Electronics assemblers close small housings with many short screws. By hand this is slow, and torque varies between operators. They and the firms that equip their lines need a benchtop dual-head automatic screw locking machine. One operator should load one station while the other works, each with its own program. Screws come loose in bulk. Torque is set for each screw at a front panel, and either hand can reach a stop.

Fixtures already exist. They use M4 screws on a 30 mm grid and two 4 mm dowels 180 mm apart. The machine stands in a dry, indoor workshop with compressed air. It is a mid-priced product: cost matters, but crooked screws cost the user more.

The maker is a machinery builder with machining, sheet-metal, welding and assembly shops. Its suppliers offer castings, mouldings, extrusions, springs, coatings, circuit boards and standard automation parts.

| Need | Target or limit |
|---|---|
| Volume | 300 a year |
| Screws | M1 to M3; first orders ISO 7045 M2.5, 4 to 6 mm long |
| Tightening torque | up to 0.6 N m |
| Rate | 5 s a screw or less, each head |
| Screw field, each station | at least 180 x 130 mm |
| Screw seats above the fixture's mounting face | 20 to 90 mm |
| Work and fixture, each station | 10 kg |
| Repeatability over the hole | 0.1 mm |
| Size, without mains plug | at most 1,100 wide, 900 deep, 1,000 mm high |
| Mass | at most 100 kg |
| Supply | 220 V, 50 Hz, 800 W; air at 5 bar |
| Emergency stop | IEC 60204-1, category 1 |
| Duty | two shifts a day |

# The design

**1. What the brief loads and times**

I plan 800 mm/s and 5 m/s² across the bench, and 250 mm/s vertically. Work, table and saddle weigh about 12 kg, so a station needs 12 x 5 = 60 N. A complete head is estimated at 6 kg and needs 30 N. The bit must press on the screw with some tens of newtons, and this push also loads the structure.

**2. Tables move in y, heads in x and z**

A gantry travelling over fixed work would tie both stations to one y position, so they could not run separate programs. I use one fixed beam with two heads, above two tables with 400 mm of travel.
- At its front end a table's rear edge is at y 201. The bits are at y 284, so the work comes out from under them for loading.
- Each head travels 450 mm. The heads share two rails, which saves a second beam, but they cannot pass each other. The controller keeps them 150 mm apart.

**3. Fetch the screw, don't blow it**

A 4 mm screw with a 5 mm head can tumble in a feed hose. Each head therefore fetches screws by vacuum from a bought presenter. The pick-up points lie in the bits' own plane, 298 mm from the middle, so fetching needs only x and z.

**4. Belts across, a screw for height**

At 800 mm/s a 10 mm lead screw would turn at 4,800 rpm. A 20-tooth pulley moves 60 mm a turn and needs 800 rpm. X and Y therefore use 15 mm HTD 3M belts and closed-loop steppers, rated at a third of holding torque.

| Axis | Working | Available | Needed |
|---|---|---|---|
| X | 1.2 N m / 9.55 mm / 3 | 41 N | 30 N |
| Y | 1.9 N m / 9.55 mm / 3 | 66 N | 60 N |
| Z | 0.55 N m x 2π / 10 mm x 0.88 / 3 | 101 N | 49 N to hold 5 kg, 74 N to lift it at 5 m/s²; carriage and air slide are estimated at 3 kg |

The needs leave out friction and the inertia of the motors and the ball screw.

Z must not drop when power fails. Its 0.3 N m brake holds 2π x 0.3 / 0.010 = 188 N through the 12 x 10 ball screw.

**5. Driving the screw through the nozzle**

The bit has to move relative to the nozzle. A second motorised slide would do this, but only two positions are needed, so a 16 mm air cylinder with 50 mm stroke is enough.
- The through-rod piston has 173 mm², which gives 86 N at 5 bar. It pushes through a spring with 11 mm of float, estimated at 20 to 50 N and still to be tested. The cylinder thus reaches its stop while the spring sets the push.
- A 100 W servo turns the bit directly: 0.32 N m continuous, 0.95 N m peak. Its current gives the torque, so the panel can set it. A clutch driver would be set by hand.
- At 0.6 N m the bit's 2.5 mm shank sees 16T/πd³ = 196 MPa, modest for hardened S2 steel. Its cross point is thinner and has to be tested.
- The tip's 5.1 mm pocket takes the 5.0 mm head. A PTFE bush seals round the bit and floats 0.5 mm each way, so small misalignment does not bind it.
- The nozzle holder is dowelled to the bar that carries the slide rail. One flank of the bar's groove locates the rail, which keeps bit and nozzle in line.

**6. A light base with machined seats**

A 15 mm aluminium plate of 740 x 662 mm would weigh 20 kg before it had legs. A frame of 25 x 25 x 2 steel tube weighs about 9.5 kg with its pads and bosses. Welding distorts it, so two column pads and sixteen module bosses are machined afterwards. The bosses stand 0.5 mm above the sheet deck, and the Y modules rest on them alone.

The columns are 30 x 108 mm aluminium with cable channels. In steel the pair would add 15 kg. The beam has a closed cell behind each rail, because the bits push 170 mm ahead of its middle.

Each table runs on one 24 mm wide rail with two blocks. This saves a second rail that would have to be set parallel.

**7. Processes for 300 machines**

- **Extrusion:** beam, Y bodies, Z bodies and flat covers are long constant sections. One cover section serves both beam and Z modules, about 420 m a year. The bodies carry spare stock where their rail seats are milled.
- **Milling from 6061:** carriages, saddles, tables, columns and brackets. At 300 or 600 a year each, with many tapped faces, they don't justify casting tools.
- **Laser and brake:** deck, floor, console and guards, with clinch nuts where thread is needed.
- **Turning:** couplings, nozzles and tips. The 420 steel tips are hardened and ground against wear.
- **Bought:** guides, motors, ball screws, pneumatics, drives, controls and presenters.

**8. Cables, air and stopping**

Cables and the air supply rise in the columns. Two drag chains of 46 mm radius feed the heads. The end screws of their tray stand 393 mm from the middle, where the links already rise; at 384 mm the right chain would brush one while its head fetches a screw. Valves and ejectors sit behind the beam, which keeps their tubes short.

Either stop button makes the controller brake the axes. After 0.3 s a safety relay removes the drives' power, closes the Z brakes and lets the bits rise.

The drives and supplies sit on one plate. With the console off, two screws out and the plugs pulled, it slides out at the front.

**9. Order of assembly**

1. Weld, machine and coat the frame; fit floor, feet and deck.
2. Bolt down the Y modules, set square to the column pads.
3. Fit the left column, the beam with its drives, then the right column, all on dowels.
4. Hang the Z modules, then the air slides with spindles and nozzles.
5. Fit chains, cables, tubes and the beam's rear cover.
6. Fit shelves and presenters.
7. Slide in the wired electrical plate; close the rear panel and console.
8. Test earth and stops, then home and teach the axes.

For service, the beam's rear cover pulls off to bare the X motors and valves.

**10. Check against the brief**

The model doesn't yet have the guard with its interlocked doors, the split stop circuit, the fixed stops that keep each head on its own side and the further cross tube under the Y modules, which are required before release.

| Target | Verdict |
|---|---|
| 300 a year | The processes suit it, with no moulds or castings; the shops' hours are still to be worked out |
| Screws | M2.5: pocket fits, driving to be tested. Other sizes need their own tips, and the smallest their own bits and seal bushes too; these are not yet designed |
| 0.6 N m, set for each screw | Met at 0.95 N m peak, not continuously; torque reading to be tested |
| 5 s a screw | To be tested; about 3.6 s expected: x 0.9, z 1.1, driving 0.9, air stroke and suction 0.7 |
| 180 x 130 mm field | Met by the drawn sizes, with 2 mm to spare in width. The vacuum elbow stands 23 mm out from the bit's axis. With the presenter's nose at x 277 it would stop the bit 80 mm outside the table's middle for seats below about 70 mm, where 90 mm is needed. The noses therefore stand at x 290, which puts the pick-up points at x 298 of the heads' 300. The elbow clears the knobs on the nose by 289 - 264 - 23 = 2 mm, to be tried with its tube at the lowest seat. The right head's vacuum tube hangs in front of the head, as the left one's does; beside the head it would run into the presenter's case |
| Seats at 20 to 90 mm | Met: the tip travels from 114 down to 14 mm above the table, so a 6 mm screw clears both ends |
| 10 kg a station | To be tested at 5 m/s²: the load takes 60 N and the motor's rotor about 3 N of the 66 N rated, which leaves 3 N for friction. At 4 m/s² load and rotor need only 50 N |
| Existing fixtures | Fixings met, width to be asked of the buyer: two 4 mm holes 180 mm apart and 33 M4 threads on the 30 mm grid. The table's own screws sit 132 x 90 mm apart, 16 mm from the nearest grid place. At 132 x 60 mm their holes would cost eight grid places, and a fixture that needs one of them would have to be redrilled |
| 0.1 mm repeatability | To be tested. Once the bit pushes, the Y body's twist alone is put at 0.13 mm at the highest seats, so the support named below must come first |
| Size | Met without the guard: about 1,025 wide over the presenter leads, 800 deep over the air inlet, 907 mm high with the rods raised; the guard must fit too, with 75 mm of width left |
| 100 kg | Open: 82 kg by estimate, or 93 kg if the pieces are added up, both without the guard. That may leave only 7 kg for it, which 2 m² of 3 mm polycarbonate would use up. Thinner shelves or base sheets must make room for it and for the cross tube named below; to be weighed with both |
| 800 W | To be measured; about 715 W expected: steppers 317, spindles 200, 24 V loads 55 and presenters 36 make 608 W, at 85 % efficiency |
| Air at 5 bar | Met for the cylinders: 86 N at this pressure against the spring's estimated 50 N. The ejectors' suction is to be tested |
| Category 1 stop | Provided in the circuit, with a button for either hand, 322 mm to each side of the middle; to be tested |
| Two shifts | Open: the motor cables or their chains need the change named below, then a test |
| Mid-priced | Not costed |

Trade-offs and open points:
- **The Y body is an open section between bosses 320 mm apart.** A 50 N push at the table's far edge acts 116 mm from the rail, which is 5.8 N m. With about 480 N m² for body and rail, the twist is 2.9 x 0.16 / 480 = 0.001 rad. That moves a seat 90 mm above the table by about 0.13 mm while the screw is driven, which is too much. A further cross tube with bosses near y 270, about 1 kg, must halve the span before release.
- **The beam twists too.** With both heads pushing side by side, I estimate 0.08 mm at the lowest bit position, to be tested.
- **Fixtures must stay within the table's width.** The presenter's clamps are only 4 mm outside its edge. If the buyer's fixtures are wider than 200 mm, clamps and shelves must change.
- **At the tables' inner edges the heads would be 148 mm apart.** They must take turns there. The required field is unaffected by this.
- **An M3 pan head leaves about 0.37 mm of wall in this tip.** It probably needs a larger nozzle.
- **The 6 mm motor cables bend to 7.7 diameters in the chains.** I expect them to limit cable life. Before release they need a type rated for this radius over two shifts a day, or the chains a larger radius.
- **The covers shield the guides but leave open gaps.** Only the blocks' wipers seal against dust.
- **Nothing keeps hands away from the moving tables and heads.** This need is missed. Before release the machine needs a fixed guard that parts the stations, with an interlocked door to each that stops all motion behind it, and a stop circuit split to suit. Each head can run 150 mm past the middle, so a fixed stop must end its travel on its own side. The panels, the doors with their switches, the circuit and the stops are still to be worked out together, within the size and mass that are left. The left head's air tubes stand about 100 mm inward of its bit. At the field's inner edge, 84 mm outside the middle, they therefore reach about 16 mm past the middle, and the guard must leave them room.

design.py (build123d, millimetres) builds the pieces and their assembly, and ends with product, the parts list, where each made piece names the folder of its shop programs. Its other words: bodies: what moves as one, the first standing still; joins: how the copies of a body hold; joints: a tree, each at 0 in the pose drawn; stops: copies that meet at the end of a range; loops: pins that close a linkage; couples: gears, screws, belts and cables; springs: their two ends; cables: drawn only; order: each copy with the way it comes from, and how far; show: about six seconds of the product at work; carries: the load of its use; yearly: how many are made in a year; spec: the ratings, loads, sizes and flows of such a product; drives: what moves each axis; tools: tool points with their payload. Part 1 of 5:

FILE: design.py
"""Dual-head automatic screw locking machine: two tables (Y), two heads on one beam (X, Z), air slides and servo spindles."""
import functools
import math
from contextlib import contextmanager
from types import SimpleNamespace as Sizes

from build123d import *


# ---------------------------------------------------------------- sizes
# y = 0 is the seam behind the console. Names that end in _X, _Y or _Z are places; those of a head count x from its bit.
SHEET, EDGE_BREAK = 1.5, 0.3
COUNTERBORE = {3: 6, 4: 8, 5: 9.5, 6: 11, 8: 14}
CLEARANCE = {3: 3.4, 4: 4.5, 5: 5.5, 6: 6.6, 8: 9}
PITCH = {3: 0.5, 4: 0.7, 5: 0.8, 6: 1, 8: 1.25, 16: 1.5}
CLINCH = {3: (4.2, 6.3, 1.5), 4: (5.4, 7.9, 2)}  # hole, body, height
RIVET_NUT = {4: (6, 9, 3.5), 8: (11, 14, 4)}  # hole, length as set, plain length
DOWEL = {4: (8, 4), 6: (8, 8)}  # pressed in, standing proud
SLOT_ALONG, SLOT_ACROSS = 1, 0.04  # room of a pair's second dowel in its slot
SHOULDER = 1.5  # stock on an extrusion's rail seat; what is left of it beside the rail is the datum edge

# Base
BASE_W, BASE_D, BASE_R = 816, 665, 15
FLOOR_Z, DECK_Z = 20, 178
FLOOR_FRONT_Y = -94
TUBE, TUBE_WALL, TUBE_R = 25, 2, 3  # welded frame
FRAME_W, FRAME_D = 740, 662
FRAME_X = (FRAME_W - TUBE) / 2
FRAME_Z = FLOOR_Z + SHEET
CROSS_Z = DECK_Z - SHEET - TUBE / 2
POST_H = CROSS_Z - FRAME_Z - 1.5 * TUBE
END_Y, MIDDLE_Y = (TUBE / 2, FRAME_D - TUBE / 2), (110, 430)
FOOT_Y, FLOOR_SCREW_Y = (60, 600), (180, 330, 500)
HEM_SCREW_X, HEM_SCREW_Y, FLANGE_SCREW_Z = (-300, 0, 300), -87, 14  # under the console, and in the floor's rear flange
DECK_SCREW_X = ((-347, -228, -120, 120, 228, 347), (-347, 0, 347))
REAR_SCREW_X = (-320, -60, 60, 320)
SIDE_Y, SIDE_TOP_Z, SIDE_SCREW = 429, 163, (436, 149)
SIDE_FOOT_X, SIDE_FOOT_Y = 394, (560, 640)
PAD_T, PAD_Y, PAD_H = 8, 415, 150
BOSS_D, BOSS_HEAD = 10, (14, 2)  # welded seats of the Y modules, which stand through the deck
WELD_STOCK = 2  # on pads and bosses, faced off the welded frame

# Console
LEAN, BROW_Y, KNEE_Z, PANEL_Z = 32, -16, 42, 112
KNEE_Y = BROW_Y - (DECK_Z - KNEE_Z) * math.tan(math.radians(LEAN))
PANEL = Pos(0, BROW_Y - (DECK_Z - PANEL_Z) * math.tan(math.radians(LEAN)), PANEL_Z - FLOOR_Z) * Rot(90 - LEAN, 0, 0)
SCREEN, SCREEN_CUT = (200, 146), (192, 138)
SCREEN_CLIPS = [(side * (SCREEN_CUT[0] - 1) / 2, y) for side in (-1, 1) for y in (-45, 45)]
BUTTON_PITCH, BUZZER_X = 40, 124
BUZZERS = [(side * BUZZER_X, -1) for side in (-1, 1)]
BUTTONS = [(side * (BUZZER_X + k * BUTTON_PITCH), -1) for side in (-1, 1) for k in (1, 2, 3, 4)]
STOP_BUTTONS = [(side * 322, 38) for side in (-1, 1)]
ROCKER, ROCKER_CUT = (322, -38), (22.2, 28.7)
TAB_X, TAB_T, CONSOLE_LIFT = 270, 4, 5.5

# Rear panel and electrical plate
INLET, AIR_INLET, FAN, EARTH = (20, 95), (310, 110), (-260, 90), (75, 110)
BREAKER, BREAKER_CUT, BREAKER_L = (-40, 95), (22.2, 44.7), 40
CONSOLE_EARTH, DECK_EARTH, FRAME_EARTH = (250, -86), (590, 110), (80, 40)
INLET_HOLES, FAN_HOLES, VENT_X, VENT_PITCH = 40, 71.5, 130, 10
PLATE, PLATE_Y, PLATE_Z = (660, 540, 4), 345, FLOOR_Z + 10
PLATE_RESTS = [(x, y) for y in range(-365, 256, 155) for x in (-320, 320)]
PLATE_SCREWS, PLATE_STUDS = PLATE_RESTS[:2], PLATE_RESTS[-2:]
PLATE_WINDOWS = [((-160, 225), 270, 56), ((180, 225), 230, 56), ((230, -60), 130, 150), ((80, -193), 160, 100)]
UNITS = {  # length, width, height, and places on the plate
    "Stepper drive": (34, 118, 76, [(-290 + 45 * k, 110) for k in range(6)]),
    "Servo drive": (42, 130, 90, [(215, 110), (280, 110)]),
    "Supply 48 V": (215, 115, 30, [(-195, -45)]),
    "Supply 24 V": (159, 97, 30, [(-220, -185)]),
    "Supply 15 V": (99, 82, 30, [(-70, -185)]),
    "Controller": (200, 120, 35, [(45, -45)]),
    "Mains filter": (45, 50, 30, [(20, 222)]),
}
DIN_AT, DIN_L, DIN_SCREW_X = (75, 110), 200, 94
DIN_UNITS = {"Contactor": (45, 82, (-19, -65)), "Safety relay": (22.5, 96, (16,)), "Terminals": (50, 54, (54,))}  # width, height, places on the rail
TERMINAL_H, DIN_TERMINAL_Z = 4, 50
BOARD, BOARD_AT, BOARD_HOLES, BOARD_LIFT = (100, 70, 1.6), (235, -190), (90, 60), 10

# Miniature guides: rail width, height, hole pitch, screw; block height, width, length, steel length, holes along, across and deep
MGN15 = Sizes(w=15, h=10, pitch=40, screw=3, sink=4.5, top=16, gap=4, width=32, length=42, steel=27, along=20, across=25, deep=4)
MGN15H = Sizes(**{**vars(MGN15), "length": 59, "steel": 43, "along": 25})
MGN12 = Sizes(w=12, h=8, pitch=25, screw=3, sink=4.5, top=13, gap=3, width=27, length=34.7, steel=21.7, along=15, across=20, deep=3.5)
MGW12 = Sizes(w=24, h=8.5, pitch=40, screw=4, sink=4.5, top=14, gap=3.4, width=40, length=46, steel=31, along=15, across=28, deep=3.6)
BUFFER, LONG_BUFFER = (15, 8, 4, 10), (15, 20, 4, 10)  # across, long, stud; Z meets them 1 below and 4 above its range
END_BUFFER, END_GAP = (15, 15, 4, 13), 2  # across, long, stud; met head-on so far past the range, each takes 1.9 J in 7 mm

# Belt drive of X and Y, from the motor's flange: x toward the idler, z along the shaft
BELT_PITCH, PULLEY_TEETH, BELT_SPAN, BELT_W, BELT_Z = 3, 20, 555, 15, 16
PULLEY_R = PULLEY_TEETH * BELT_PITCH / (2 * math.pi)
BELT_RATIO = 360 / (PULLEY_TEETH * BELT_PITCH)  # degrees a mm
AXIS_MOTORS = {"X": Sizes(name="Axis motor", length=56, torque=1200), "Y": Sizes(name="Table motor", length=76, torque=1900)}  # holding torque, N mm
Z_TORQUE, NEMA23_SHAFT = 550, 21
BELT_TENSION, Z_BELT_TENSION = 40, 13  # N in each run: the motors' shafts bear 75 N and 28 N at 20 mm, and each drive is limited to twice this pull
DRIVE_WALL, PULLEY_ROOM = 6, (25, 27.5)
NEMA23_HOLES, NEMA23_PILOT, NEMA17_HOLES, NEMA17_PILOT = 47.14, 38.1, 31, 22
HUB_L, FLANGE_T = 6, 1
CLAMP_TOP, CLAMP_OFFSET, CLAMP_HOLES = 24, 4.5, 18
CLAMP_TEETH, CLAMP_SLIT = 12, (-0.45, 0.95)  # six teeth for each end of the belt
CLAMP_FLOOR = BELT_Z - BELT_W / 2 - CLAMP_TOP
CLAMP_Y = PULLEY_R + CLAMP_OFFSET
IDLER_T, IDLER_LIFT, IDLER_SCREWS, IDLER_TOP_SCREWS = 5, 9, [(-28, -10), (-28, 10)], [(-23, 0), (-35, 0)]
SENSOR_Y, SENSOR_L, SENSOR_GAP = PULLEY_R + 1.5, 30, 1  # its face is flush with the wall, and the clamp passes over it
CLAMP_H = CLAMP_TOP - DRIVE_WALL - SENSOR_GAP

# Y modules
MODULE_X, TABLE_Y, Y_TRAVEL = 174, (266, 272), (128, 528)
Y_BODY_W, Y_WALL, Y_WALL_H = 96, 3, 21
Y_COVER_W, Y_COVER_H, Y_SKIRT = 118, 32, 12
Y_RAIL_X, Y_RAIL_Y, Y_RAIL_L, Y_BLOCKS = -16, sum(Y_TRAVEL) / 2, 522, 52
Y_DRIVE = Pos(18, 605, 0) * Rot(0, 0, -90)
Y_HOME = 64  # from the motor
Y_STOP, Y_STOP_SCREWS, Y_BUFFERS = (40, 24, 22), (6, 18), (22, 15)  # block, its screws, its buffers' distance and height
Y_END_L, Y_END_BOLT_X, Y_MIDDLE_BOLT_X = 22, 25, (-38, 18)
Y_NOSE_SCREW, Y_TAIL_SCREW = (37.5, 10), (40, 6)
SADDLE_W, SADDLE_L, SADDLE_H, SADDLE_DECK = 140, 100, 41, 29.5
SADDLE_NOSE = 62  # from its middle to the faces that meet the buffers
TABLE, TABLE_SCREWS, TABLE_GRID = (200, 146, 8), (132, 90), 30
TABLE_DOWELS = [(side * TABLE_SCREWS[0] / 2, side * 15) for side in (-1, 1)]

# Columns, beam and shelves
COLUMN_T, COLUMN_D, COLUMN_Y = 30, 108, 428
BEAM_L, BEAM_H, BEAM_D, BEAM_Z = BASE_W - 2 * COLUMN_T, 96, 52, 542
BEAM_TOP_Z = BEAM_Z + BEAM_H / 2
BEAM_BOLTS = [(y, z) for y in (22, 45) for z in (-39, 39)]
COLUMN_BOLTS = [(y, z) for y in (36, 97) for z in (48, 128)]
COLUMN_DOWELS, BEAM_DOWELS = [(56, 38), (24, 140)], [(21, -17.5), (21, 17.5)]
DUCT_Y, DUCT_W, DUCT_DEPTH, DUCT_Z = 69, 34, 22, (60, 563)  # cable channel
DUCT_COVER_W, DUCT_COVER_Z, DUCT_SCREW_Z, DUCT_SCREWS = 62, (158, 470), (195, 412), 46
COVER_W, COVER_D, COVER_SCREWS, SPACER_T = 78, 4.5, 48, 8.5
REAR_COVER_D, TRAY_EAR, REAR_COVER_HEM = 134, (393, 98), ((-280, 0, 280), 33)
TRAY_Y, TRAY_SCREW_Y, REAR_COVER_LAP = (42, 131), (47, 125.5), 119
X_RAIL_L, X_RAIL_Z, X_BLOCKS = 716, 24, 44
X_MOTOR_X, X_REACH, X_CROSS = 336, 300, 150
X_HOME, X_BELT_Z, X_CLAMP_X, HEADS_APART = 40, 6.5, -9, 150  # sensor from the motor; clamped run from the beam's middle; clamp from the head's
X_DRIVES = [Pos(side * X_MOTOR_X, BEAM_D, side * (X_BELT_Z + PULLEY_R)) * Rot(90, 0, 90 + 90 * side) for side in (-1, 1)]
ARM_W, ARM_D, ARM_SCREWS, ARM_BUFFER_Y = 15, 24, 70, 13
ARM_ENDS = (END_BUFFER[1] - (HEADS_APART - END_GAP) / 2, BEAM_L / 2 - X_REACH - END_GAP - END_BUFFER[1])
BEAM_EARTHS, TRAY_EARTH, COVER_EARTH = [(-160, -28), (-40, 26), (-40, -26)], (-52, 59), (-40, 105)
TRAY_WINDOW, TRAY_WINDOW_Y = (90, 52, 8), 88
X_PLATE_T, X_EAR, X_EAR_SCREWS = 7, 16, (64, 88)
VALVES_X, EJECTORS_X, AIR_UNIT_SCREWS, AIR_FILTER = 110, (-130, -95), 56, (166, 72)
AIR_UNIT_H, PORT_LIFT, PORT_DEPTH, CYLINDER_PORTS, EJECTOR_PORTS, SUPPLY_PORT = 44, 12.5, 8, ((-33, -24), (-14, -5)), (28.5, 9.5), (39, 10)
SHELF_X, SHELF_Y, SHELF_Z, SHELF_T = (280, 478), (200, 361, 442, 525), 240, 15
SHELF_BAR, SHELF_BAR_Y = (20, 25), 300
SHELF_BOLT_Y, SHELF_SCREW_Y, TAIL_SCREWS = (438, 520), (315, 420), 50
PRESENTER, PRESENTER_X, PRESENTER_STEP, PICK_X = (201, 120, 148), 290, (76, 75), 298
PRESENTER_CLAMP, PRESENTER_CLAMP_SCREWS = (198, 20, 25), (150, 11)
PRESENTER_DOWELS, PRESENTER_SLOT, PRESENTER_BOLTS = [(20, 0), (180, 0)], (6, 4.1), [(170, -45), (170, 45)]  # in its base

# Heads
HEAD_X, HEAD_DROP, Z_TRAVEL = (-111, 117), (0, 4), 100
Z_BODY_W, Z_BODY_D, Z_BODY_L, Z_WALL, Z_BACK = 90, 37, 291, 7, 8
Z_GROOVE_Y = (-10, -17, -24)
Z_BODY_Y, Z_BODY_Z = COLUMN_Y - X_EAR, 419
Z_COVER_Y, Z_CAP_T, Z_COVER_SCREW = -66, 2, 8.5  # from here on the Z module counts from the foot of its body's back
Z_CAP_SCREWS = [(side * (Z_BODY_W - Z_WALL) / 2, y) for side in (-1, 1) for y in (-33, -9)]
Z_RAIL_X, Z_RAIL_Z, Z_RAIL_L, Z_BLOCKS = -18, 127.5, 190, 36
SCREW_X, SCREW_Y, SCREW_LEAD, NUT_HOLES = 19, -34, 10, 32
NUT_D, NUT_L, NUT_FLANGE = 24, 32, (40, 30, 10)  # DIN 69051 form B
NUT_SCREWS = [(i * NUT_HOLES / math.sqrt(8), k * NUT_HOLES / math.sqrt(8)) for i in (-1, 1) for k in (-1, 1)]
BEARING_BLOCK_Z, BEARING_BLOCK_H, BEARING_LIP, BEARING_BLOCK_SCREWS, BEARING_CAP_HOLES = (18, 229), 18, 4.3, 56, 21
RUN_OUT, RUN_OUT_DEPTH = (0, -24, 4.5), 5  # a bearing block's step for the rail's end and the lower guide block: corner and its radius
BEARING_D, BEARING_W, BEARING_CAP_T, BRAKE_L = 22, 7, 4, 16
JOURNAL_D, FOOT_FLOAT = 8.008, 1.5  # m5; the foot bearing slides in its seat, so far off the lip
GUARD_W, GUARD_D, GUARD_SCREW_X = 75, 22, (-26, 0)
Z_BUFFER, Z_SENSOR, SENSOR_H, LEAD_HOLE = (Z_RAIL_X, -40), (3, 196), 6, 9
Z_LEAD_HOLES = [(x, 0, 217) for x in (Z_SENSOR[0], -33)]  # home sensor and brake
Z_MOTOR_Z, Z_MOTOR_T, Z_MOTOR_SCREW_X = 261, 6, (-30, -8, 32)
Z_PULLEY_TEETH, Z_BELT_SPAN, Z_BELT_W, Z_BELT_Z = 24, 75, 9, 280
BELT_WINDOW = (32, 40, 5)
Z_CARRIAGE_Z, Z_CARRIAGE_H, Z_CHEEK_Y = 175, 60, -69
HOOD_D, HOOD_H, HOOD_SCREWS, HOOD_SLOT_PITCH = 78, 81, 20, 15
CHAIN_W, CHAIN_H, CHAIN_R, CHAIN_Y, CHAIN_SCREWS, CHAIN_BRACKET_T = 40, 20, 46, 514, 16, 2
CHAIN_PITCH = 2 * CHAIN_R * math.sin(math.radians(18))
CHAIN_LINKS = (6, 5, 8)  # upper run, bend, lower run
CHAIN_TOP_Z = BEAM_TOP_Z + SHEET + 2 * CHAIN_R + CHAIN_H
CHAIN_Z = CHAIN_TOP_Z - CHAIN_R - CHAIN_H / 2
CHAIN_FOOT = (CHAIN_LINKS[0] - CHAIN_LINKS[2]) * CHAIN_PITCH

# Air slide and spindle: y from the bit, z from the nozzle holder's underside
BIT_Y, NOZZLE_Z = 284, 377
HEAD_PLATE, HEAD_PLATE_HOLES, HEAD_PLATE_PITCH = (104, 8, 140), 92, 20
HEAD_PLATE_Y = Z_BODY_Y + Z_CHEEK_Y - HEAD_PLATE[1] - BIT_Y
HEAD_PLATE_Z = Z_BODY_Z + Z_CARRIAGE_Z + Z_CARRIAGE_H / 2 - HEAD_PLATE[2] / 2 - NOZZLE_Z
BAR_W, BAR_T, BAR_SCREWS, BAR_SCREW_Z = 36, 8, 24, (122, 200)
BAR_Y = HEAD_PLATE_Y - BAR_T
RAIL_ROOM = 0.5  # in the bar's groove, on the side away from its datum edge
SLIDE_RAIL_L, SLIDE_RAIL_Z, STROKE, FLOAT, TIP_TRAVEL = 175, 130, 50, 11, 4
BRACKET_Z, BRACKET_T, BRACKET_SCREW_X = 218, 12, (2, 38)
CYLINDER, STOP_SCREW = (31, 30), (-3, 24)
PORT_Z, PORT_ANGLE, BORE_END, PISTON_L = (6, 148), (-55, 0), 141, 25
REED_Z = BORE_END - STROKE - PISTON_L / 2
HOLDER_T, MOUNT_Z, MOUNT_T, MOUNT_FRONT = 14, 56, 14, -22
HOLDER_DOWEL_X = (-6, 6)
SLIDE_PLATE_T, SLIDE_PLATE_H = 6, 41
SLIDE_PLATE_Y = BAR_Y - MGN15H.top - SLIDE_PLATE_T
SERVO_W, SERVO_PILOT, SERVO_CIRCLE, SERVO_PLUG = 40, 30, 46, (28, 62)
SERVO_SHAFT = 25  # from the flange, as on all 40 mm servos
SERVO_HOLES = [(side * SERVO_CIRCLE / 2 * math.sqrt(0.5), -side * SERVO_CIRCLE / 2 * math.sqrt(0.5)) for side in (-1, 1)]
WRAP_D, TIE_REACH, SPINDLE_PLUG_L, SPINDLE_PLUG_W, SPINDLE_PLUG_H = 11, 7.5, 24, 14, 13
LEDGE_Z, LEDGE_D, ANCHOR_PITCH, ANCHOR_SLOT = 633, 49, 16, (7, 2.5)  # of the chain bracket: each half of the spindle's plug is tied down on it
ANCHOR_Y, ANCHOR_Z = 524.7, LEDGE_Z + SPINDLE_PLUG_H / 2
FLOAT_SPRING = Sizes(wire=1.4, outer=13, coils=8, free=42, fitted=35)
TIP_SPRING = Sizes(wire=0.5, outer=6, coils=7, free=17, fitted=11)
COLLAR_T = 5
COUPLING_Z, COUPLING_D, COUPLING_L, COUPLING_SCREW_Z = 40, 17, 22, (3, 13)
NECK_D, NECK_L = 10, 7  # under the coupling; it guides the chuck's shank
SHANK_TOP = MOUNT_Z + MOUNT_T - SERVO_SHAFT - COUPLING_Z - 0.5
NOZZLE_D, NOZZLE_L, SPIGOT_D, TIP_D, BIT_D = 16, 24, 12, 6.5, 2.5
VACUUM_Z, TIP_SCREW_Z, TIP_Z, TIP_L, BIT_Z = -16, -7, -35.5, 32.5, -43
PORT_FLAT, KEY_FLAT, KEY_L = 6.9, 7.4, 5  # seats of the elbow's gasket and of the key screw's head, from the axis
SPIGOT_L, BUSH_Z, BUSH_D, BUSH_L, BUSH_FLOAT = 12.5, 10, 8, 2.4, 0.5
POCKET_D, POCKET_DEPTH, POCKET_MOUTH = 5.1, 2, 5.7  # for the 5.0 head of ISO 7045 M2.5

# ---------------------------------------------------------------- features
UP, DOWN, LEFT, RIGHT, FRONT, BACK = (0, 0, 1), (0, 0, -1), (-1, 0, 0), (1, 0, 0), (0, -1, 0), (0, 1, 0)
BOTH = (-1, 1)
CUT = Mode.SUBTRACT
HOLE_TABLE = []


def piece(make):
    """Builds a piece once and hangs its hole table on it, for the drawing and the programs."""
    @functools.cache
    @functools.wraps(make)
    def built():
        HOLE_TABLE.clear()
        part = make()
        part.holes = list(HOLE_TABLE)
        return part
    return built


def on(way, points):
    """Places on a face that looks this way."""
    return [Location(Plane(tuple(p), x_dir=BACK if way[0] else RIGHT, z_dir=way)) for p in points]


def within(frame, places):
    return [frame * place for place in places]


def corners(a, b):
    return [(i * a / 2, k * b / 2) for i in BOTH for k in BOTH]


def span(size):
    return sorted(size) if isinstance(size, tuple) else (-size / 2, size / 2)


def block(x, y, z, mode=Mode.ADD):
    """A box; each size is a width about 0, or (from, to)."""
    spans = [span(x), span(y), span(z)]
    with Locations(tuple((a + b) / 2 for a, b in spans)):
        Box(*(b - a for a, b in spans), mode=mode)


def disc(d, z, mode=Mode.ADD):
    low, high = span(z)
    with Locations((0, 0, (low + high) / 2)):
        Cylinder(d / 2, high - low, mode=mode)


def prism(section, z, mode=Mode.ADD):
    low, high = span(z)
    add(extrude(Pos(0, 0, low) * section, amount=high - low, dir=UP, mode=Mode.PRIVATE), mode=mode)


def hexagon(flats, z, mode=Mode.ADD):
    with BuildSketch(mode=Mode.PRIVATE) as shape:
        RegularPolygon(flats / 2, 6, major_radius=False)
    prism(shape.sketch, z, mode)


def pad(x, y, r, z, mode=Mode.ADD):
    """A box with round upright corners."""
    with BuildSketch(mode=Mode.PRIVATE) as shape:
        RectangleRounded(x, y, r)
    prism(shape.sketch, z, mode)


def slots(length, width, depth, places, angle=0):
    with BuildSketch(mode=Mode.PRIVATE) as shape:
        SlotOverall(length, width, rotation=angle)
    with Locations(*places):
        prism(shape.sketch, (-depth, 0), CUT)


def drilled(d, depth, places, kind="drill", **more):
    with Locations(*places):
        disc(d, (-depth, 0), CUT)
    HOLE_TABLE.extend(dict(kind=kind, d=d, depth=depth, at=tuple(p.position), way=tuple(p.z_axis.direction), **more) for p in places)


def reamed(d, depth, places, blind=False):
    """A blind hole is drilled 1 deeper than it is reamed."""
    drilled(d, depth, places, "ream", core=depth + blind)
    if blind:
        with Locations(*places):
            disc(d - 0.2, (-depth - 1, 0), CUT)


def dowel_seats(d, places):
    reamed(d, DOWEL[d][0], places, blind=True)


def dowel_sockets(d, places):
    """In the piece that goes over a pair of dowels: a reamed hole, and a slot that points at it."""
    (socket, slot), depth = places, DOWEL[d][1] + 0.5
    toward = (slot.inverse() * socket).position
    reamed(d, depth, [socket], blind=True)
    slots(d + SLOT_ALONG, d + SLOT_ACROSS, depth, [slot], math.degrees(math.atan2(toward.Y, toward.X)))
    HOLE_TABLE.append(dict(kind="slot", d=d + SLOT_ACROSS, length=d + SLOT_ALONG, depth=depth, at=tuple(slot.position), way=tuple(slot.z_axis.direction), toward=tuple(socket.position)))


def clear(size, depth, places):
    drilled(CLEARANCE[size], depth, places)


def sunk(size, depth, sink, places):
    """Counterbored for a cap screw."""
    clear(size, depth, places)
    drilled(COUNTERBORE[size], sink, places, "counterbore")


def tapped(size, depth, places, blind=False, fine=None):
    """A blind thread's core hole runs three pitches deeper."""
    core = depth + 3 * PITCH[size] * blind
    drilled(size, depth, places, "tap", pitch=fine or PITCH[size], core=core)
    if blind:
        with Locations(*places):
            disc(size - PITCH[size], (-core, 0), CUT)


def rivet_holes(size, places):
    """In a tube's wall, countersunk for a flush rivet nut."""
    d = RIVET_NUT[size][0]
    drilled(d, TUBE_WALL, places, countersink=d + 2)
    with Locations(*places), Locations((0, 0, -0.5)):
        Cone(d / 2, d / 2 + 1, 1, mode=CUT)


def clinch_holes(size, t, places):
    reamed(CLINCH[size][0], t, places)


def seat(d, depth, places):
    """A bored seat with a lead-in."""
    drilled(d, depth, places, "bore")
    with Locations(*places), Locations((0, 0, -0.2)):
        Cone(d / 2, d / 2 + 0.4, 0.4, mode=CUT)


def outline(*points):
    """A closed outline; a third number rounds that corner."""
    with BuildSketch(mode=Mode.PRIVATE) as shape:
        with BuildLine():
            Polyline(*(p[:2] for p in points), close=True)
        make_face()
        for x, y, r in (p for p in points if len(p) > 2):
            fillet(shape.vertices().sort_by_distance((x, y, 0))[0], r)
    return shape.sketch


def combined(section, other, mode=Mode.ADD):
    with BuildSketch(mode=Mode.PRIVATE) as shape:
        add(section)
        add(other, mode=mode)
    return shape.sketch


def symmetric(*half):
    """An outline from its right half."""
    return outline(*half, *((-p[0], *p[1:]) for p in reversed(half)))


def folded(t, *points):
    """The section of a bent sheet from its outside line, run anticlockwise; a third number is a bend's inside radius, if not t."""
    ways = [(Vector(*b[:2]) - Vector(*a[:2])).normalized() for a, b in zip(points, points[1:])]
    lefts = [Vector(-w.Y, w.X) for w in (ways[0], *ways, ways[-1])]
    outside, inside = [], []
    for k, (p, a, b) in enumerate(zip(points, lefts, lefts[1:])):
        q = Vector(*p[:2]) + (a + b) * (t / (1 + a.dot(b)))
        r = [p[2] if len(p) > 2 else t] if 0 < k < len(points) - 1 else []
        outside.append((*p[:2], *(v + t for v in r)))
        inside.append((q.X, q.Y, *r))
    return outline(*outside, *reversed(inside))


def break_edges(sheet):
    """Deburrs a panel's outline, vents and rounded windows on both sides. The piece as cut stays with it, for the laser's program."""
    def is_cut(face):
        lengths = [edge.length for edge in face.edges()]
        return face.area < SHEET * sum(lengths) / 2 and any(abs(v - SHEET) < 0.01 for v in lengths)

    as_cut = sheet.part
    skins = [face for face in as_cut.faces() if not is_cut(face)]
    windows = [wire for face in skins for wire in face.inner_wires() if len({edge.geom_type for edge in wire.edges()}) > 1]
    rims = [edge for wire in [face.outer_wire() for face in skins] + windows for edge in wire.edges()]
    chamfer([edge for edge in rims if rims.count(edge) == 1], EDGE_BREAK)
    sheet.part.as_cut = as_cut


def along_x(section, x, mode=Mode.ADD):
    """Extrudes a section drawn in y and z."""
    low, high = span(x)
    extrude(Plane.YZ.offset(low) * section, amount=high - low, dir=RIGHT, mode=mode)


def along_y(section, y, mode=Mode.ADD):
    """Extrudes a section drawn in x and z."""
    low, high = span(y)
    extrude(Plane.XZ.offset(-low) * section, amount=high - low, dir=BACK, mode=mode)


def turned(*points, mode=Mode.ADD):
    """Revolves (diameter, z) points about z."""
    revolve(Plane.XZ * outline(*((p[0] / 2, *p[1:]) for p in points)), Axis.Z, mode=mode)


def round_bar(profile):
    turned((0, profile[0][1]), *profile, (0, profile[-1][1]))


# ---------------------------------------------------------------- frame
def tube_section():
    with BuildSketch(mode=Mode.PRIVATE) as section:
        RectangleRounded(TUBE, TUBE, TUBE_R)
        RectangleRounded(TUBE - 2 * TUBE_WALL, TUBE - 2 * TUBE_WALL, TUBE_R - TUBE_WALL, mode=CUT)
    return section.sketch


def module_bolts(offsets):
    return [side * MODULE_X + x for side in BOTH for x in offsets]


END_BOLT_X = module_bolts((-Y_END_BOLT_X, Y_END_BOLT_X))
MIDDLE_BOLT_X = module_bolts(Y_MIDDLE_BOLT_X)


@piece
def make_frame_rail():
    with BuildPart() as rail:
        along_y(tube_section(), (0, FRAME_D))
        rivet_holes(8, on(DOWN, [(0, y, -TUBE / 2) for y in FOOT_Y]))
        rivet_holes(4, on(DOWN, [(0, y, -TUBE / 2) for y in FLOOR_SCREW_Y]))
    return rail.part


@piece
def make_frame_post():
    with BuildPart() as post:
        prism(tube_section(), (0, POST_H))
        drilled(4, TUBE_WALL, on(RIGHT, [(TUBE / 2, 0, POST_H / 2)]))  # vent for welding
    return post.part


@piece
def make_front_tube():
    with BuildPart() as tube:
        along_x(tube_section(), FRAME_W)
        rivet_holes(4, on(UP, [(x, 0, TUBE / 2) for x in DECK_SCREW_X[0]]))
        drilled(BOSS_D, TUBE, on(UP, [(x, 0, TUBE / 2) for x in END_BOLT_X]))
        rivet_holes(4, on(FRONT, [(side * TAB_X, -TUBE / 2, 0) for side in BOTH]))
    return tube.part


@piece
def make_middle_tube():
    with BuildPart() as tube:
        along_x(tube_section(), FRAME_W)
        drilled(BOSS_D, TUBE, on(UP, [(x, 0, TUBE / 2) for x in MIDDLE_BOLT_X]))
    return tube.part


@piece
def make_rear_tube():
    with BuildPart() as tube:
        along_x(tube_section(), FRAME_W)
        rivet_holes(4, on(UP, [(x, 0, TUBE / 2) for x in DECK_SCREW_X[1]]))
        drilled(BOSS_D, TUBE, on(UP, [(x, 0, TUBE / 2) for x in END_BOLT_X]))
        rivet_holes(4, on(BACK, [(x, TUBE / 2, 0) for x in REAR_SCREW_X]))
    return tube.part


MODULE_BOSS = [(BOSS_D - 1.1, -TUBE - 2), (BOSS_D - 0.1, -TUBE - 1.5), (BOSS_D - 0.1, 0), (BOSS_HEAD[0], 0), BOSS_HEAD]


@piece
def make_module_boss():
    """Welded under its tube; all sixteen are then faced to one plane, square to the column pads."""
    with BuildPart() as boss:
        round_bar(MODULE_BOSS)
        tapped(4, 13, on(UP, [(0, 0, BOSS_HEAD[1])]), blind=True)
    return boss.part


def column_pad(side):
    """Its outer face and its holes are machined after welding."""
    def outside(*points):
        return on((side, 0, 0), [(side * PAD_T / 2, y, z) for y, z in points])

    with BuildPart() as plate:
        block(PAD_T, (PAD_Y - COLUMN_Y, COLUMN_D + 3), (0, PAD_H))
        slots(56, DUCT_W, PAD_T, outside((DUCT_Y, DUCT_Z[0] + 28)), 90)  # cable window
        tapped(8, PAD_T, outside(*COLUMN_BOLTS))
        tapped(4, PAD_T, outside(FRAME_EARTH))
        reamed(6, PAD_T, outside(*COLUMN_DOWELS))
    return plate.part


@piece
def make_left_column_pad():
    return column_pad(-1)


@piece
def make_right_column_pad():
    return column_pad(1)


# ---------------------------------------------------------------- base
def base_section():
    """Deck and sides: the console's hood has the same section."""
    h, r = DECK_Z - FLOOR_Z, BASE_R - SHEET
    return folded(SHEET, (BASE_W / 2, 0), (BASE_W / 2, h, r), (-BASE_W / 2, h, r), (-BASE_W / 2, 0))


FLOOR_SCREWS = [(side * FRAME_X, y, 0) for side in BOTH for y in FLOOR_SCREW_Y]
FEET = [(side * FRAME_X, y, 0) for side in BOTH for y in FOOT_Y]
DECK_SCREWS = [(x, y, DECK_Z - FLOOR_Z) for row, y in zip(DECK_SCREW_X, END_Y) for x in row]
GROMMETS = [(side * 370, y, DECK_Z - FLOOR_Z) for y in (365, 395) for side in BOTH]  # presenters' supply and signal leads


@piece
def make_floor():
    flange = FRAME_W - 2 * TUBE - 10
    with BuildPart() as floor:
        block(BASE_W - 2 * SHEET - 1, (FLOOR_FRONT_Y, FRAME_D + SHEET), (0, SHEET))
        block(flange + 4, (FRAME_D - 6, BASE_D), (0, SHEET), CUT)
        along_x(folded(SHEET, (FRAME_D - 10, 0), (FRAME_D, 0), (FRAME_D, FLANGE_SCREW_Z + 8)), flange)
        clinch_holes(3, SHEET, on(BACK, [(x, FRAME_D, FLANGE_SCREW_Z) for x in HEM_SCREW_X]))
        clear(8, SHEET, on(DOWN, FEET))
        clear(4, SHEET, on(DOWN, FLOOR_SCREWS))
        clear(3, SHEET, on(DOWN, [(x, HEM_SCREW_Y, 0) for x in HEM_SCREW_X]))
        clinch_holes(3, SHEET, on(DOWN, [(side * SIDE_FOOT_X, y, 0) for side in BOTH for y in SIDE_FOOT_Y]))
        reamed(7.1, SHEET, on(DOWN, [(x, PLATE_Y + y, 0) for x, y in PLATE_RESTS]))  # M4 clinch standoffs
        break_edges(floor)
    return floor.part


@piece
def make_deck():
    h = DECK_Z - FLOOR_Z
    with BuildPart() as deck:
        along_y(base_section(), (0.5, BASE_D))
        for side in BOTH:
            block((side * (BEAM_L / 2 - 0.5), side * BASE_W), (COLUMN_Y - 0.5, COLUMN_Y + COLUMN_D + 0.5), (0, h), CUT)
            block((side * BEAM_L / 2, side * BASE_W), (COLUMN_Y, BASE_D), (0, 2 * SHEET), CUT)  # under the side cover
            drive = Pos(side * MODULE_X, 0, h) * Y_DRIVE
            with Locations(drive):  # Y motor
                pad(58, 58, 2, (-SHEET, 0), CUT)
            with Locations(drive * Pos(BELT_SPAN - 11, 0)):  # Y idler plate
                pad(66, 42, 3, (-SHEET, 0), CUT)
            drilled(18, SHEET, [drive * Pos(Y_HOME, SENSOR_Y)])  # home sensor
        clear(4, SHEET, on(UP, DECK_SCREWS))
        drilled(BOSS_HEAD[0] + 2, SHEET, on(UP, [(x, y, h) for x in END_BOLT_X for y in END_Y] + [(x, y, h) for x in MIDDLE_BOLT_X for y in MIDDLE_Y]))
        drilled(10, SHEET, on(UP, GROMMETS))
        reamed(4, SHEET, on(RIGHT, [(BASE_W / 2, DECK_EARTH[0], DECK_EARTH[1] - FLOOR_Z)]))  # earth stud
        break_edges(deck)
    return deck.part


def side_cover(side):
    """Lies on the column's foot; its hem folds under the floor."""
    line = [(-24 * side, -SHEET), (SHEET * side, -SHEET), (SHEET * side, SIDE_TOP_Z - FLOOR_Z)]
    with BuildPart() as cover:
        along_y(folded(SHEET, *line[::side]), (0, BASE_D - SIDE_Y))
        clear(3, SHEET, on((side, 0, 0), [(side * SHEET, SIDE_SCREW[0] - SIDE_Y, SIDE_SCREW[1] - FLOOR_Z)]))
        clear(3, SHEET, on(DOWN, [(side * (SIDE_FOOT_X - BASE_W / 2), y - SIDE_Y, -SHEET) for y in SIDE_FOOT_Y]))
        break_edges(cover)
    return cover.part


@piece
def make_left_side_cover():
    return side_cover(-1)


@piece
def make_right_side_cover():
    return side_cover(1)


@piece
def make_rear_panel():
    half, h = BASE_W / 2 - SHEET - 0.5, DECK_Z - SHEET - 0.5 - FRAME_Z

    def outside(*points):
        return on(BACK, [(x, SHEET, z - FRAME_Z) for x, z in points])

    with BuildPart() as panel:
        along_y(symmetric((half, 0.5), (half, h, BASE_R - 2)), (0, SHEET))
        clear(3, SHEET, outside(*[(x, FLOOR_Z + FLANGE_SCREW_Z) for x in HEM_SCREW_X]))
        with Locations(*outside(BREAKER)):
            block(*BREAKER_CUT, (-SHEET, 0), CUT)
        clear(4, SHEET, outside(*[(x, CROSS_Z) for x in REAR_SCREW_X]))
        with Locations(*outside(INLET)):  # IEC 60320 C14
            pad(27.6, 20.2, 2, (-SHEET, 0), CUT)
        clinch_holes(3, SHEET, outside(*[(INLET[0] + side * INLET_HOLES / 2, INLET[1]) for side in BOTH]))
        drilled(14.3, SHEET, outside(AIR_INLET))
        reamed(4, SHEET, outside(EARTH))
        clear(4, SHEET, outside(*[(FAN[0] + x, FAN[1] + z) for x, z in corners(FAN_HOLES, FAN_HOLES)]))  # 80 mm fan
        slots(60, 5, SHEET, outside(*[(x + k * VENT_PITCH, FAN[1]) for x in (FAN[0], VENT_X, VENT_X + 110) for k in range(-3, 4)]), 90)
        break_edges(panel)
    return panel.part


def behind_face(z):
    """The y of the back of the console's sloping face, z above the floor."""
    return BROW_Y - (DECK_Z - FLOOR_Z - z) * math.tan(math.radians(LEAN)) + SHEET / math.cos(math.radians(LEAN))


@piece
def make_console_face():
    h = DECK_Z - FLOOR_Z
    with BuildPart() as face:
        along_x(folded(SHEET, (BROW_Y, h), (KNEE_Y, KNEE_Z - FLOOR_Z), (KNEE_Y, SHEET), (KNEE_Y + 22, SHEET)), BASE_W)
        fillet(face.edges().filter_by(Axis((0, 0, 0), PANEL.z_axis.direction)).group_by(Axis.Z)[-1], BASE_R + 1)
        for side in BOTH:  # the hem lies between the hood's cheeks
            block((side * (BASE_W / 2 - 3), side * BASE_W), (KNEE_Y - 1, 0), (0, 3 * SHEET + 0.5), CUT)
        with Locations(PANEL):
            pad(*SCREEN_CUT, 1, (-SHEET, 0), CUT)
            with Locations(ROCKER):
                block(*ROCKER_CUT, (-SHEET, 0), CUT)
        drilled(19.2, SHEET, within(PANEL, on(UP, BUTTONS)))
        drilled(22.3, SHEET, within(PANEL, on(UP, BUZZERS + STOP_BUTTONS)))  # IEC 60947-5-1
        clinch_holes(3, SHEET, on(DOWN, [(x, HEM_SCREW_Y, SHEET) for x in HEM_SCREW_X]))
        reamed(4, SHEET, on(DOWN, [(*CONSOLE_EARTH, SHEET)]))  # earth stud
        break_edges(face)
    return face.part


@piece
def make_console_hood():
    h = DECK_Z - FLOOR_Z
    knee = KNEE_Z - FLOOR_Z - SHEET * math.tan(math.radians(LEAN / 2))
    with BuildPart() as hood:
        along_y(base_section(), (KNEE_Y + SHEET, 0))
        along_x(outline((KNEE_Y, knee), (behind_face(knee), knee), (behind_face(h - BASE_R), h - BASE_R), (KNEE_Y, h - BASE_R)), BASE_W, CUT)
        block(BASE_W - 2 * BASE_R, (KNEE_Y, behind_face(h)), (h - BASE_R, h), CUT)
        for side in BOTH:  # round each shoulder the edge follows the sloping face
            cuts = []
            for a in map(math.radians, range(0, 91, 15)):
                y = behind_face(h - BASE_R + BASE_R * math.sin(a))
                rim = [(BASE_R - 3, KNEE_Y), (BASE_R + 2, KNEE_Y), (BASE_R + 2, y), (BASE_R - 3, y)]
                cuts.append(Face(Wire.make_polygon([(side * (BASE_W / 2 - BASE_R + r * math.cos(a)), v, h - BASE_R + r * math.sin(a)) for r, v in rim])))
            loft(cuts, mode=CUT)
        break_edges(hood)
    return hood.part


@piece
def make_console_tab():
    with BuildPart() as tab:
        along_y(symmetric((15, 0, 3), (15, TUBE / 2)), (-TAB_T, 0))
        with Locations(*on(BACK, [(0, 0, 0)])):  # drops behind a shoulder screw's head
            disc(6, (-TAB_T, 0), CUT)
    return tab.part


def unit_screws(name):
    _, width, _, places = UNITS[name]
    return [(x, y + side * (width / 2 + 6)) for x, y in places for side in BOTH]


DIN_SCREWS = [(DIN_AT[0] + side * DIN_SCREW_X, DIN_AT[1]) for side in BOTH]
BOARD_SCREWS = [(BOARD_AT[0] + x, BOARD_AT[1] + y) for x, y in corners(*BOARD_HOLES)]


@piece
def make_electrical_plate():
    """A drawer: with the console off, two screws out and the plugs pulled, it slides out at the front."""
    length, width, t = PLATE
    with BuildPart() as plate:
        pad(length, width, 5, (0, t))
        with Locations(*PLATE_SCREWS), Locations((0, 50)):  # tongues, which reach out under the console
            pad(20, 120, 5, (0, t))
        slots(40, 5.4, t, on(UP, [(x, y + 17, t) for x, y in PLATE_STUDS]), 90)  # open to the rear, under two shoulder screws
        for at, *size in PLATE_WINDOWS:
            with Locations(at):
                pad(*size, 8, (0, t), CUT)
        clear(4, t, on(DOWN, PLATE_SCREWS))
        tapped(4, t, on(DOWN, [p for name in UNITS for p in unit_screws(name)] + DIN_SCREWS))
        reamed(4.2, t, on(DOWN, BOARD_SCREWS))  # M3 clinch standoffs
    return plate.part


@piece
def make_output_board():  # drives four valves, two brakes and two buzzers
    with BuildPart() as board:
        block(*BOARD[:2], (0, BOARD[2]))
        drilled(3.2, BOARD[2], on(DOWN, corners(*BOARD_HOLES)))
    return board.part


# ---------------------------------------------------------------- belt drive of X and Y
def rail_holes(guide, length):
    count = int((length - 12) // guide.pitch) + 1
    return [(k - (count - 1) / 2) * guide.pitch for k in range(count)]


def drive_seat(drive, home, boss=DRIVE_WALL, room=DRIVE_WALL):
    """What a belt drive needs in the wall that carries it."""
    def outside(points):
        return within(drive, on(DOWN, points))

    seat(NEMA23_PILOT + 0.1, 2.5, outside([(0, 0)]))  # NEMA 23
    drilled(PULLEY_ROOM[0], room, outside([(0, 0)]))
    tapped(4, boss, outside(corners(NEMA23_HOLES, NEMA23_HOLES)))
    slots(PULLEY_ROOM[0] + 6, PULLEY_ROOM[0], room, outside([(BELT_SPAN, 0)]))
    tapped(8, DRIVE_WALL, outside([(home, SENSOR_Y)]), fine=1)


def buffer_holes(places):
    tapped(END_BUFFER[2], END_BUFFER[3] + 1.5, places, blind=True)


@piece
def make_idler_plate():
    with BuildPart() as plate:
        with Locations((-11, 0)):
            pad(58, 36, 3, (-IDLER_T, 0))
        slots(11, 5, IDLER_T, on(UP, IDLER_SCREWS))  # an X belt is tensioned from behind
        tapped(4, IDLER_T, on(UP, IDLER_TOP_SCREWS))  # a Y belt from above
        tapped(5, IDLER_T, on(UP, [(0, 0)]))
    return plate.part


@piece
def make_belt_clamp():
    """Both ends of the belt are pushed into its toothed slit, which the saddle or arm shuts. Of steel, for the home sensor; its origin is over the pitch line."""
    teeth = [((k - (CLAMP_TEETH - 1) / 2) * BELT_PITCH, -0.7) for k in range(CLAMP_TEETH)]
    with BuildPart() as clamp:
        block(CLAMP_TEETH * BELT_PITCH, (-4.5, CLAMP_OFFSET + 3), (-CLAMP_H, 0))
        block(CLAMP_TEETH * BELT_PITCH, CLAMP_SLIT, (CLAMP_FLOOR, 0), CUT)
        drilled(2, -CLAMP_FLOOR, on(UP, teeth), "counterbore")
        tapped(3, 9.5, on(UP, [(side * CLAMP_HOLES / 2, CLAMP_OFFSET) for side in BOTH]), blind=True)
    return clamp.part


IDLER_SPACER = [(8, IDLER_LIFT), (9, IDLER_LIFT - 0.5), (9, 0)]


@piece
def make_idler_spacer():
    with BuildPart() as spacer:
        round_bar(IDLER_SPACER)
        drilled(5.2, IDLER_LIFT, on(UP, [(0, 0, IDLER_LIFT)]))
    return spacer.part


# ---------------------------------------------------------------- Y modules
def rail_fields(edge, far, rail, body):
    """What is milled off a rail seat's stock, across and along: the seat up to its datum edge, and that edge beyond the rail's ends."""
    return [((edge, far), (-12, body + 12)), *(((edge - 12, edge + 9), ends) for ends in ((-12, rail[0]), (rail[1], body + 12)))]


Y_EDGE = Y_RAIL_X - MGW12.w / 2
Y_SEATS = [(x, y, (DRIVE_WALL, DRIVE_WALL + SHOULDER)) for x, y in rail_fields(Y_EDGE, Y_EDGE + MGW12.w + 2, [Y_RAIL_Y + v for v in span(Y_RAIL_L)], FRAME_D)]
Y_STOPS = [Pos(Y_RAIL_X, y + side * (SADDLE_NOSE + END_GAP + END_BUFFER[1]), DRIVE_WALL) * Rot(0, 0, 90 - 90 * side) for side, y in zip(BOTH, Y_TRAVEL)]
Y_STOP_BOLTS = on(UP, [(0, y, Y_STOP[2]) for y in Y_STOP_SCREWS])
Y_STOP_BUFFERS = on(FRONT, [(side * Y_BUFFERS[0] / 2, 0, Y_BUFFERS[1]) for side in BOTH])


def y_body_section():
    half, stock = Y_BODY_W / 2, (Y_EDGE - 3, Y_EDGE + MGW12.w + 1)
    channel = symmetric((half, 0, 0.5), (half, Y_WALL_H, 1), (half - Y_WALL, Y_WALL_H, 1), (half - Y_WALL, DRIVE_WALL, 0.5))
    return combined(channel, outline(*((x, 0) for x in stock), *((x, DRIVE_WALL + SHOULDER) for x in stock[::-1])))


@piece
def make_y_body():
    with BuildPart() as body:
        along_y(y_body_section(), (SHEET, FRAME_D - SHEET))
        for field in Y_SEATS:
            block(*field, CUT)
        drive_seat(Y_DRIVE, Y_HOME)
        slots(22, 4.5, DRIVE_WALL, within(Y_DRIVE, on(DOWN, [(BELT_SPAN + sum(x for x, _ in IDLER_TOP_SCREWS) / 2, 0)])))
        tapped(5, DRIVE_WALL, [stop * Pos(0, y) for stop in Y_STOPS for y in Y_STOP_SCREWS])
        tapped(4, DRIVE_WALL, on(UP, [(Y_RAIL_X, Y_RAIL_Y + y, DRIVE_WALL) for y in rail_holes(MGW12, Y_RAIL_L)]))
        clear(4, DRIVE_WALL, on(UP, [(side * Y_END_BOLT_X, y, DRIVE_WALL) for side in BOTH for y in END_Y]))
        sunk(4, DRIVE_WALL, 4, on(UP, [(x, y, DRIVE_WALL) for x in Y_MIDDLE_BOLT_X for y in MIDDLE_Y]))
    return body.part


@piece
def make_y_stop_block():
    width, length, height = Y_STOP
    with BuildPart() as stop:
        block(width, (0, length), (0, height))
        sunk(5, height, 7.8, Y_STOP_BOLTS)
        buffer_holes(Y_STOP_BUFFERS)
    return stop.part


Y_END_H = Y_COVER_H - SHEET - DRIVE_WALL


@piece
def make_y_end_block():
    with BuildPart() as end:
        block(Y_BODY_W - 2 * Y_WALL - 2, Y_END_L, (0, Y_END_H))
        block(Y_BODY_W, (-Y_END_L / 2, 2 - Y_END_L / 2), (Y_END_H - 2, Y_END_H), CUT)  # clears the cover's bend
        sunk(4, Y_END_H, 6, on(UP, [(side * Y_END_BOLT_X, 0, Y_END_H) for side in BOTH]))
        tapped(3, 8, on(UP, [(side * Y_TAIL_SCREW[0], Y_TAIL_SCREW[1], Y_END_H) for side in BOTH]), blind=True)
        tapped(4, 8, on(FRONT, [(side * Y_NOSE_SCREW[0], -Y_END_L / 2, Y_NOSE_SCREW[1] - DRIVE_WALL) for side in BOTH]), blind=True)
    return end.part


Y_NOSE_SCREWS = on(FRONT, [(side * Y_NOSE_SCREW[0], 0, Y_NOSE_SCREW[1]) for side in BOTH])
Y_TAIL_SCREWS = on(UP, [(side * Y_TAIL_SCREW[0], END_Y[1] + Y_TAIL_SCREW[1], Y_COVER_H) for side in BOTH])


@piece
def make_y_cover():
    half, top = Y_COVER_W / 2, Y_COVER_H
    with BuildPart() as cover:
        along_y(folded(SHEET, (half, top - Y_SKIRT), (half, top), (-half, top), (-half, top - Y_SKIRT)), (2 * SHEET + 0.5, FRAME_D))
        along_x(folded(SHEET, (10, top), (0, top), (0, 0.5)), Y_COVER_W - 4 * SHEET - 1)
        block(Y_COVER_W, (0, SHEET), (0.5, top - 2 * SHEET - 0.5))
        clear(4, SHEET, Y_NOSE_SCREWS)
        clear(3, SHEET, Y_TAIL_SCREWS)
        break_edges(cover)
    return cover.part


SADDLE_BLOCK_SCREWS = on(UP, [(Y_RAIL_X + x, side * Y_BLOCKS / 2 + y, SADDLE_DECK) for side in BOTH for x, y in corners(MGW12.across, MGW12.along)])
SADDLE_CLAMP_SCREWS = on(UP, [(Y_DRIVE.position.X + CLAMP_Y, side * CLAMP_HOLES / 2, SADDLE_DECK) for side in BOTH])

@piece
def make_saddle():
    """Runs under the cover, dips below its skirts and rises to the table."""
    wall, skirt, half = Y_BODY_W / 2 + 1, Y_COVER_W / 2, SADDLE_W / 2
    nose, end = MGW12.width / 2, SADDLE_L / 2
    with BuildPart() as saddle:
        along_y(symmetric((wall, CLAMP_TOP), (wall, 12), (half, 12), (half, SADDLE_H), (skirt + 3, SADDLE_H), (skirt + 3, 18), (skirt - 4, 18), (skirt - 4, SADDLE_DECK)), SADDLE_L)
        with Locations((Y_RAIL_X, 0)):
            block(MGW12.width, SADDLE_L, (DRIVE_WALL + MGW12.top, CLAMP_TOP))
            with PolarLocations(0, 2):  # a nose at each end takes the buffers' blow, ahead of the guide blocks
                prism(symmetric((nose + 10, end - 1), (nose + 10, end), (nose, end, 9), (nose, SADDLE_NOSE)), (CLAMP_TOP, SADDLE_DECK))
                block(MGW12.width, (end, SADDLE_NOSE), (DRIVE_WALL + MGW12.h + 1, CLAMP_TOP))
            block((nose, nose + 10), 2 * SADDLE_NOSE, (CLAMP_TOP, CLAMP_TOP + 1), CUT)  # clears the belt's free run
        sunk(3, SADDLE_DECK - DRIVE_WALL - MGW12.top, 4.5, SADDLE_BLOCK_SCREWS)
        sunk(3, SADDLE_DECK - CLAMP_TOP, 3.5, SADDLE_CLAMP_SCREWS)
        tapped(4, 10, on(UP, [(x, y, SADDLE_H) for x, y in corners(*TABLE_SCREWS)]), blind=True)
        dowel_seats(4, on(UP, [(x, y, SADDLE_H) for x, y in TABLE_DOWELS]))
    return saddle.part


@piece
def make_table():
    length, width, t = TABLE
    bolts = corners(*TABLE_SCREWS) + corners(*TABLE_SCREWS[::-1])
    pins = [(side * 3 * TABLE_GRID, 0) for side in BOTH]
    grid = [(i * TABLE_GRID, k * TABLE_GRID) for i in range(-3, 4) for k in range(-2, 3)]
    with BuildPart() as table:
        pad(length, width, 4, (-t, 0))
        sunk(4, t, 4.5, on(UP, bolts))
        tapped(4, t, on(UP, [p for p in grid if all(math.dist(p, q) > 10 for q in bolts + pins)]))  # for the fixture
        reamed(4, t, on(UP, pins))
        dowel_sockets(4, on(DOWN, [(x, y, -t) for x, y in TABLE_DOWELS]))
    return table.part


# ---------------------------------------------------------------- columns and beam
DUCT_COVER_SCREWS = [(DUCT_Y + side * DUCT_SCREWS / 2, z) for side in BOTH for z in DUCT_SCREW_Z]


def column(side):
    """Its origin is the front foot of its inner face."""
    inward, outward, x = (-side, 0, 0), (side, 0, 0), side * COLUMN_T
    h, beam = BEAM_TOP_Z - FRAME_Z, BEAM_Z - FRAME_Z
    with BuildPart() as post:
        block((0, x), (0, COLUMN_D), (0, h))
        fillet(post.edges().filter_by(Axis.X), 0.5)
        with Locations(*on(inward, [(0, DUCT_Y, sum(DUCT_Z) / 2)])):
            pad(DUCT_W, DUCT_Z[1] - DUCT_Z[0], 9, (-DUCT_DEPTH, 0), CUT)
        tapped(3, 8, on(inward, [(0, y, z) for y, z in DUCT_COVER_SCREWS]), blind=True)
        sunk(8, COLUMN_T, 9, on(outward, [(x, y, z) for y, z in COLUMN_BOLTS]))
        sunk(5, COLUMN_T, 5.5, on(outward, [(x, y, beam + z) for y, z in BEAM_BOLTS]))
        dowel_sockets(6, on(inward, [(0, y, z) for y, z in COLUMN_DOWELS]))
        dowel_sockets(4, on(inward, [(0, y, beam + z) for y, z in BEAM_DOWELS]))
        tapped(6, 14, on(outward, [(x, y - COLUMN_Y, SHELF_Z - SHELF_T - SHELF_BAR[1] / 2 - FRAME_Z) for y in SHELF_BOLT_Y]), blind=True)
        tapped(3, 8, on(outward, [(x, SIDE_SCREW[0] - COLUMN_Y, SIDE_SCREW[1] - FRAME_Z)]), blind=True)
        tapped(4, 9, on(FRONT, [(x / 2, 0, beam + k * COVER_SCREWS / 2) for k in BOTH]), blind=True)
        tapped(4, 10, on(UP, [(side * (TRAY_EAR[0] - BEAM_L / 2), TRAY_EAR[1], h)]), blind=True)
    return post.part


@piece
def make_left_column():
    return column(-1)


@piece
def make_right_column():
    return column(1)


@piece
def make_column_cover():
    with BuildPart() as cover:
        with Locations(*on(RIGHT, [(0, DUCT_Y + 3, sum(DUCT_COVER_Z) / 2)])):
            pad(DUCT_COVER_W, DUCT_COVER_Z[1] - DUCT_COVER_Z[0], 2, SHEET)
        clear(3, SHEET, on(RIGHT, [(SHEET / 2, y, z) for y, z in DUCT_COVER_SCREWS]))
        break_edges(cover)
    return cover.part


def beam_section():
    """Each rail lies on a closed cell, against twist. The belts' clamped runs pass between the cells, their free runs inside them."""
    top, ledge, back, channel, web = BEAM_H / 2, MGN15.top, BEAM_D - DRIVE_WALL, 12.5, 17
    half = [(BEAM_D, top, 1), (1, top, 1), (1, top - 5, 1), (ledge - SHOULDER, top - 5, 1), (ledge - SHOULDER, channel, 0.5), (back, channel, 0.5)]
    cell = [(ledge + 11, web, 1), (back, web, 1), (back, 33, 1), (39, 33, 2), (39, top - 5, 2), (28, top - 5, 2), (28, 33, 2), (ledge + 6, 33, 1), (ledge + 6, web + 5, 1)]

    def lower(points):
        return [(y, -z, r) for y, z, r in reversed(points)]

    return combined(outline(*half, *lower(half)), [outline(*cell), outline(*lower(cell))], CUT)


X_SEAT = (span(BEAM_L + 24), (MGN15.top - SHOULDER, MGN15.top), (-X_RAIL_Z - MGN15.w / 2, X_RAIL_Z + MGN15.w / 2 + 0.5))  # the lower rail lies on the datum edge


@piece
def make_beam():
    with BuildPart() as beam:
        along_x(beam_section(), BEAM_L)
        block(*X_SEAT, CUT)
        for side, drive in zip(BOTH, X_DRIVES):
            drive_seat(drive, X_HOME, 13, PULLEY_ROOM[1])
            tapped(4, DRIVE_WALL, within(drive * Pos(BELT_SPAN, 0), on(DOWN, IDLER_SCREWS)))
            reamed(4, DOWEL[4][0] + 1, on((side, 0, 0), [(side * BEAM_L / 2, y, z) for y, z in BEAM_DOWELS]))
            tapped(5, 13, on((side, 0, 0), [(side * BEAM_L / 2, y, z) for y, z in BEAM_BOLTS]), blind=True)
        tapped(3, 6, on(FRONT, [(x, MGN15.top, side * X_RAIL_Z) for side in BOTH for x in rail_holes(MGN15, X_RAIL_L)]))
        tapped(4, DRIVE_WALL, on(BACK, [(x, BEAM_D, z) for x, z in BEAM_EARTHS]))
        tapped(4, DRIVE_WALL, on(BACK, [(x, BEAM_D, side * AIR_UNIT_SCREWS / 2) for x in (VALVES_X, *EJECTORS_X) for side in BOTH]))
        tapped(3, 5, on(DOWN, [(x, REAR_COVER_HEM[1], -BEAM_H / 2) for x in REAR_COVER_HEM[0]]))
        tapped(3, 6, on(UP, [(x, TRAY_SCREW_Y[0], BEAM_H / 2) for x in REAR_COVER_HEM[0]]), blind=True)
    return beam.part


def cover_section():
    """One flat extrusion covers the beam and both Z modules."""
    return symmetric((COVER_W / 2, 0, 1.5), (COVER_W / 2, COVER_D, 0.5))


BEAM_COVER_SCREWS = on(FRONT, [(x, 0, z) for x, z in corners(BASE_W - COLUMN_T, COVER_SCREWS)])


@piece
def make_beam_cover():
    with BuildPart() as cover:
        along_x(Rot(0, 0, -90) * cover_section(), BASE_W)
        chamfer(cover.faces().filter_by(Axis.X).edges(), EDGE_BREAK)
        clear(4, COVER_D, BEAM_COVER_SCREWS)
    return cover.part


@piece
def make_cover_spacer():
    with BuildPart() as spacer:
        pad(COLUMN_T, COVER_W - 5, 1, (0, SPACER_T))
        clear(4, SPACER_T, on(UP, [(0, side * COVER_SCREWS / 2, SPACER_T) for side in BOTH]))
    return spacer.part


TRAY_OPENING = Pos(sum(HEAD_X) / 2, TRAY_WINDOW_Y, BEAM_H / 2 + SHEET)
TRAY_EAR_SCREWS = on(UP, [(side * TRAY_EAR[0], TRAY_EAR[1], BEAM_H / 2 + SHEET) for side in BOTH])
TRAY_SCREWS = [on(UP, [(x, y, BEAM_H / 2 + SHEET) for x in REAR_COVER_HEM[0]]) for y in TRAY_SCREW_Y]
REAR_COVER_UNDER = on(DOWN, [(x, REAR_COVER_HEM[1], -BEAM_H / 2 - SHEET) for x in REAR_COVER_HEM[0]])
AIR_FILTER_SCREWS = on(UP, [(AIR_FILTER[0] + x, AIR_FILTER[1], -BEAM_H / 2) for x in (-16, 0)])
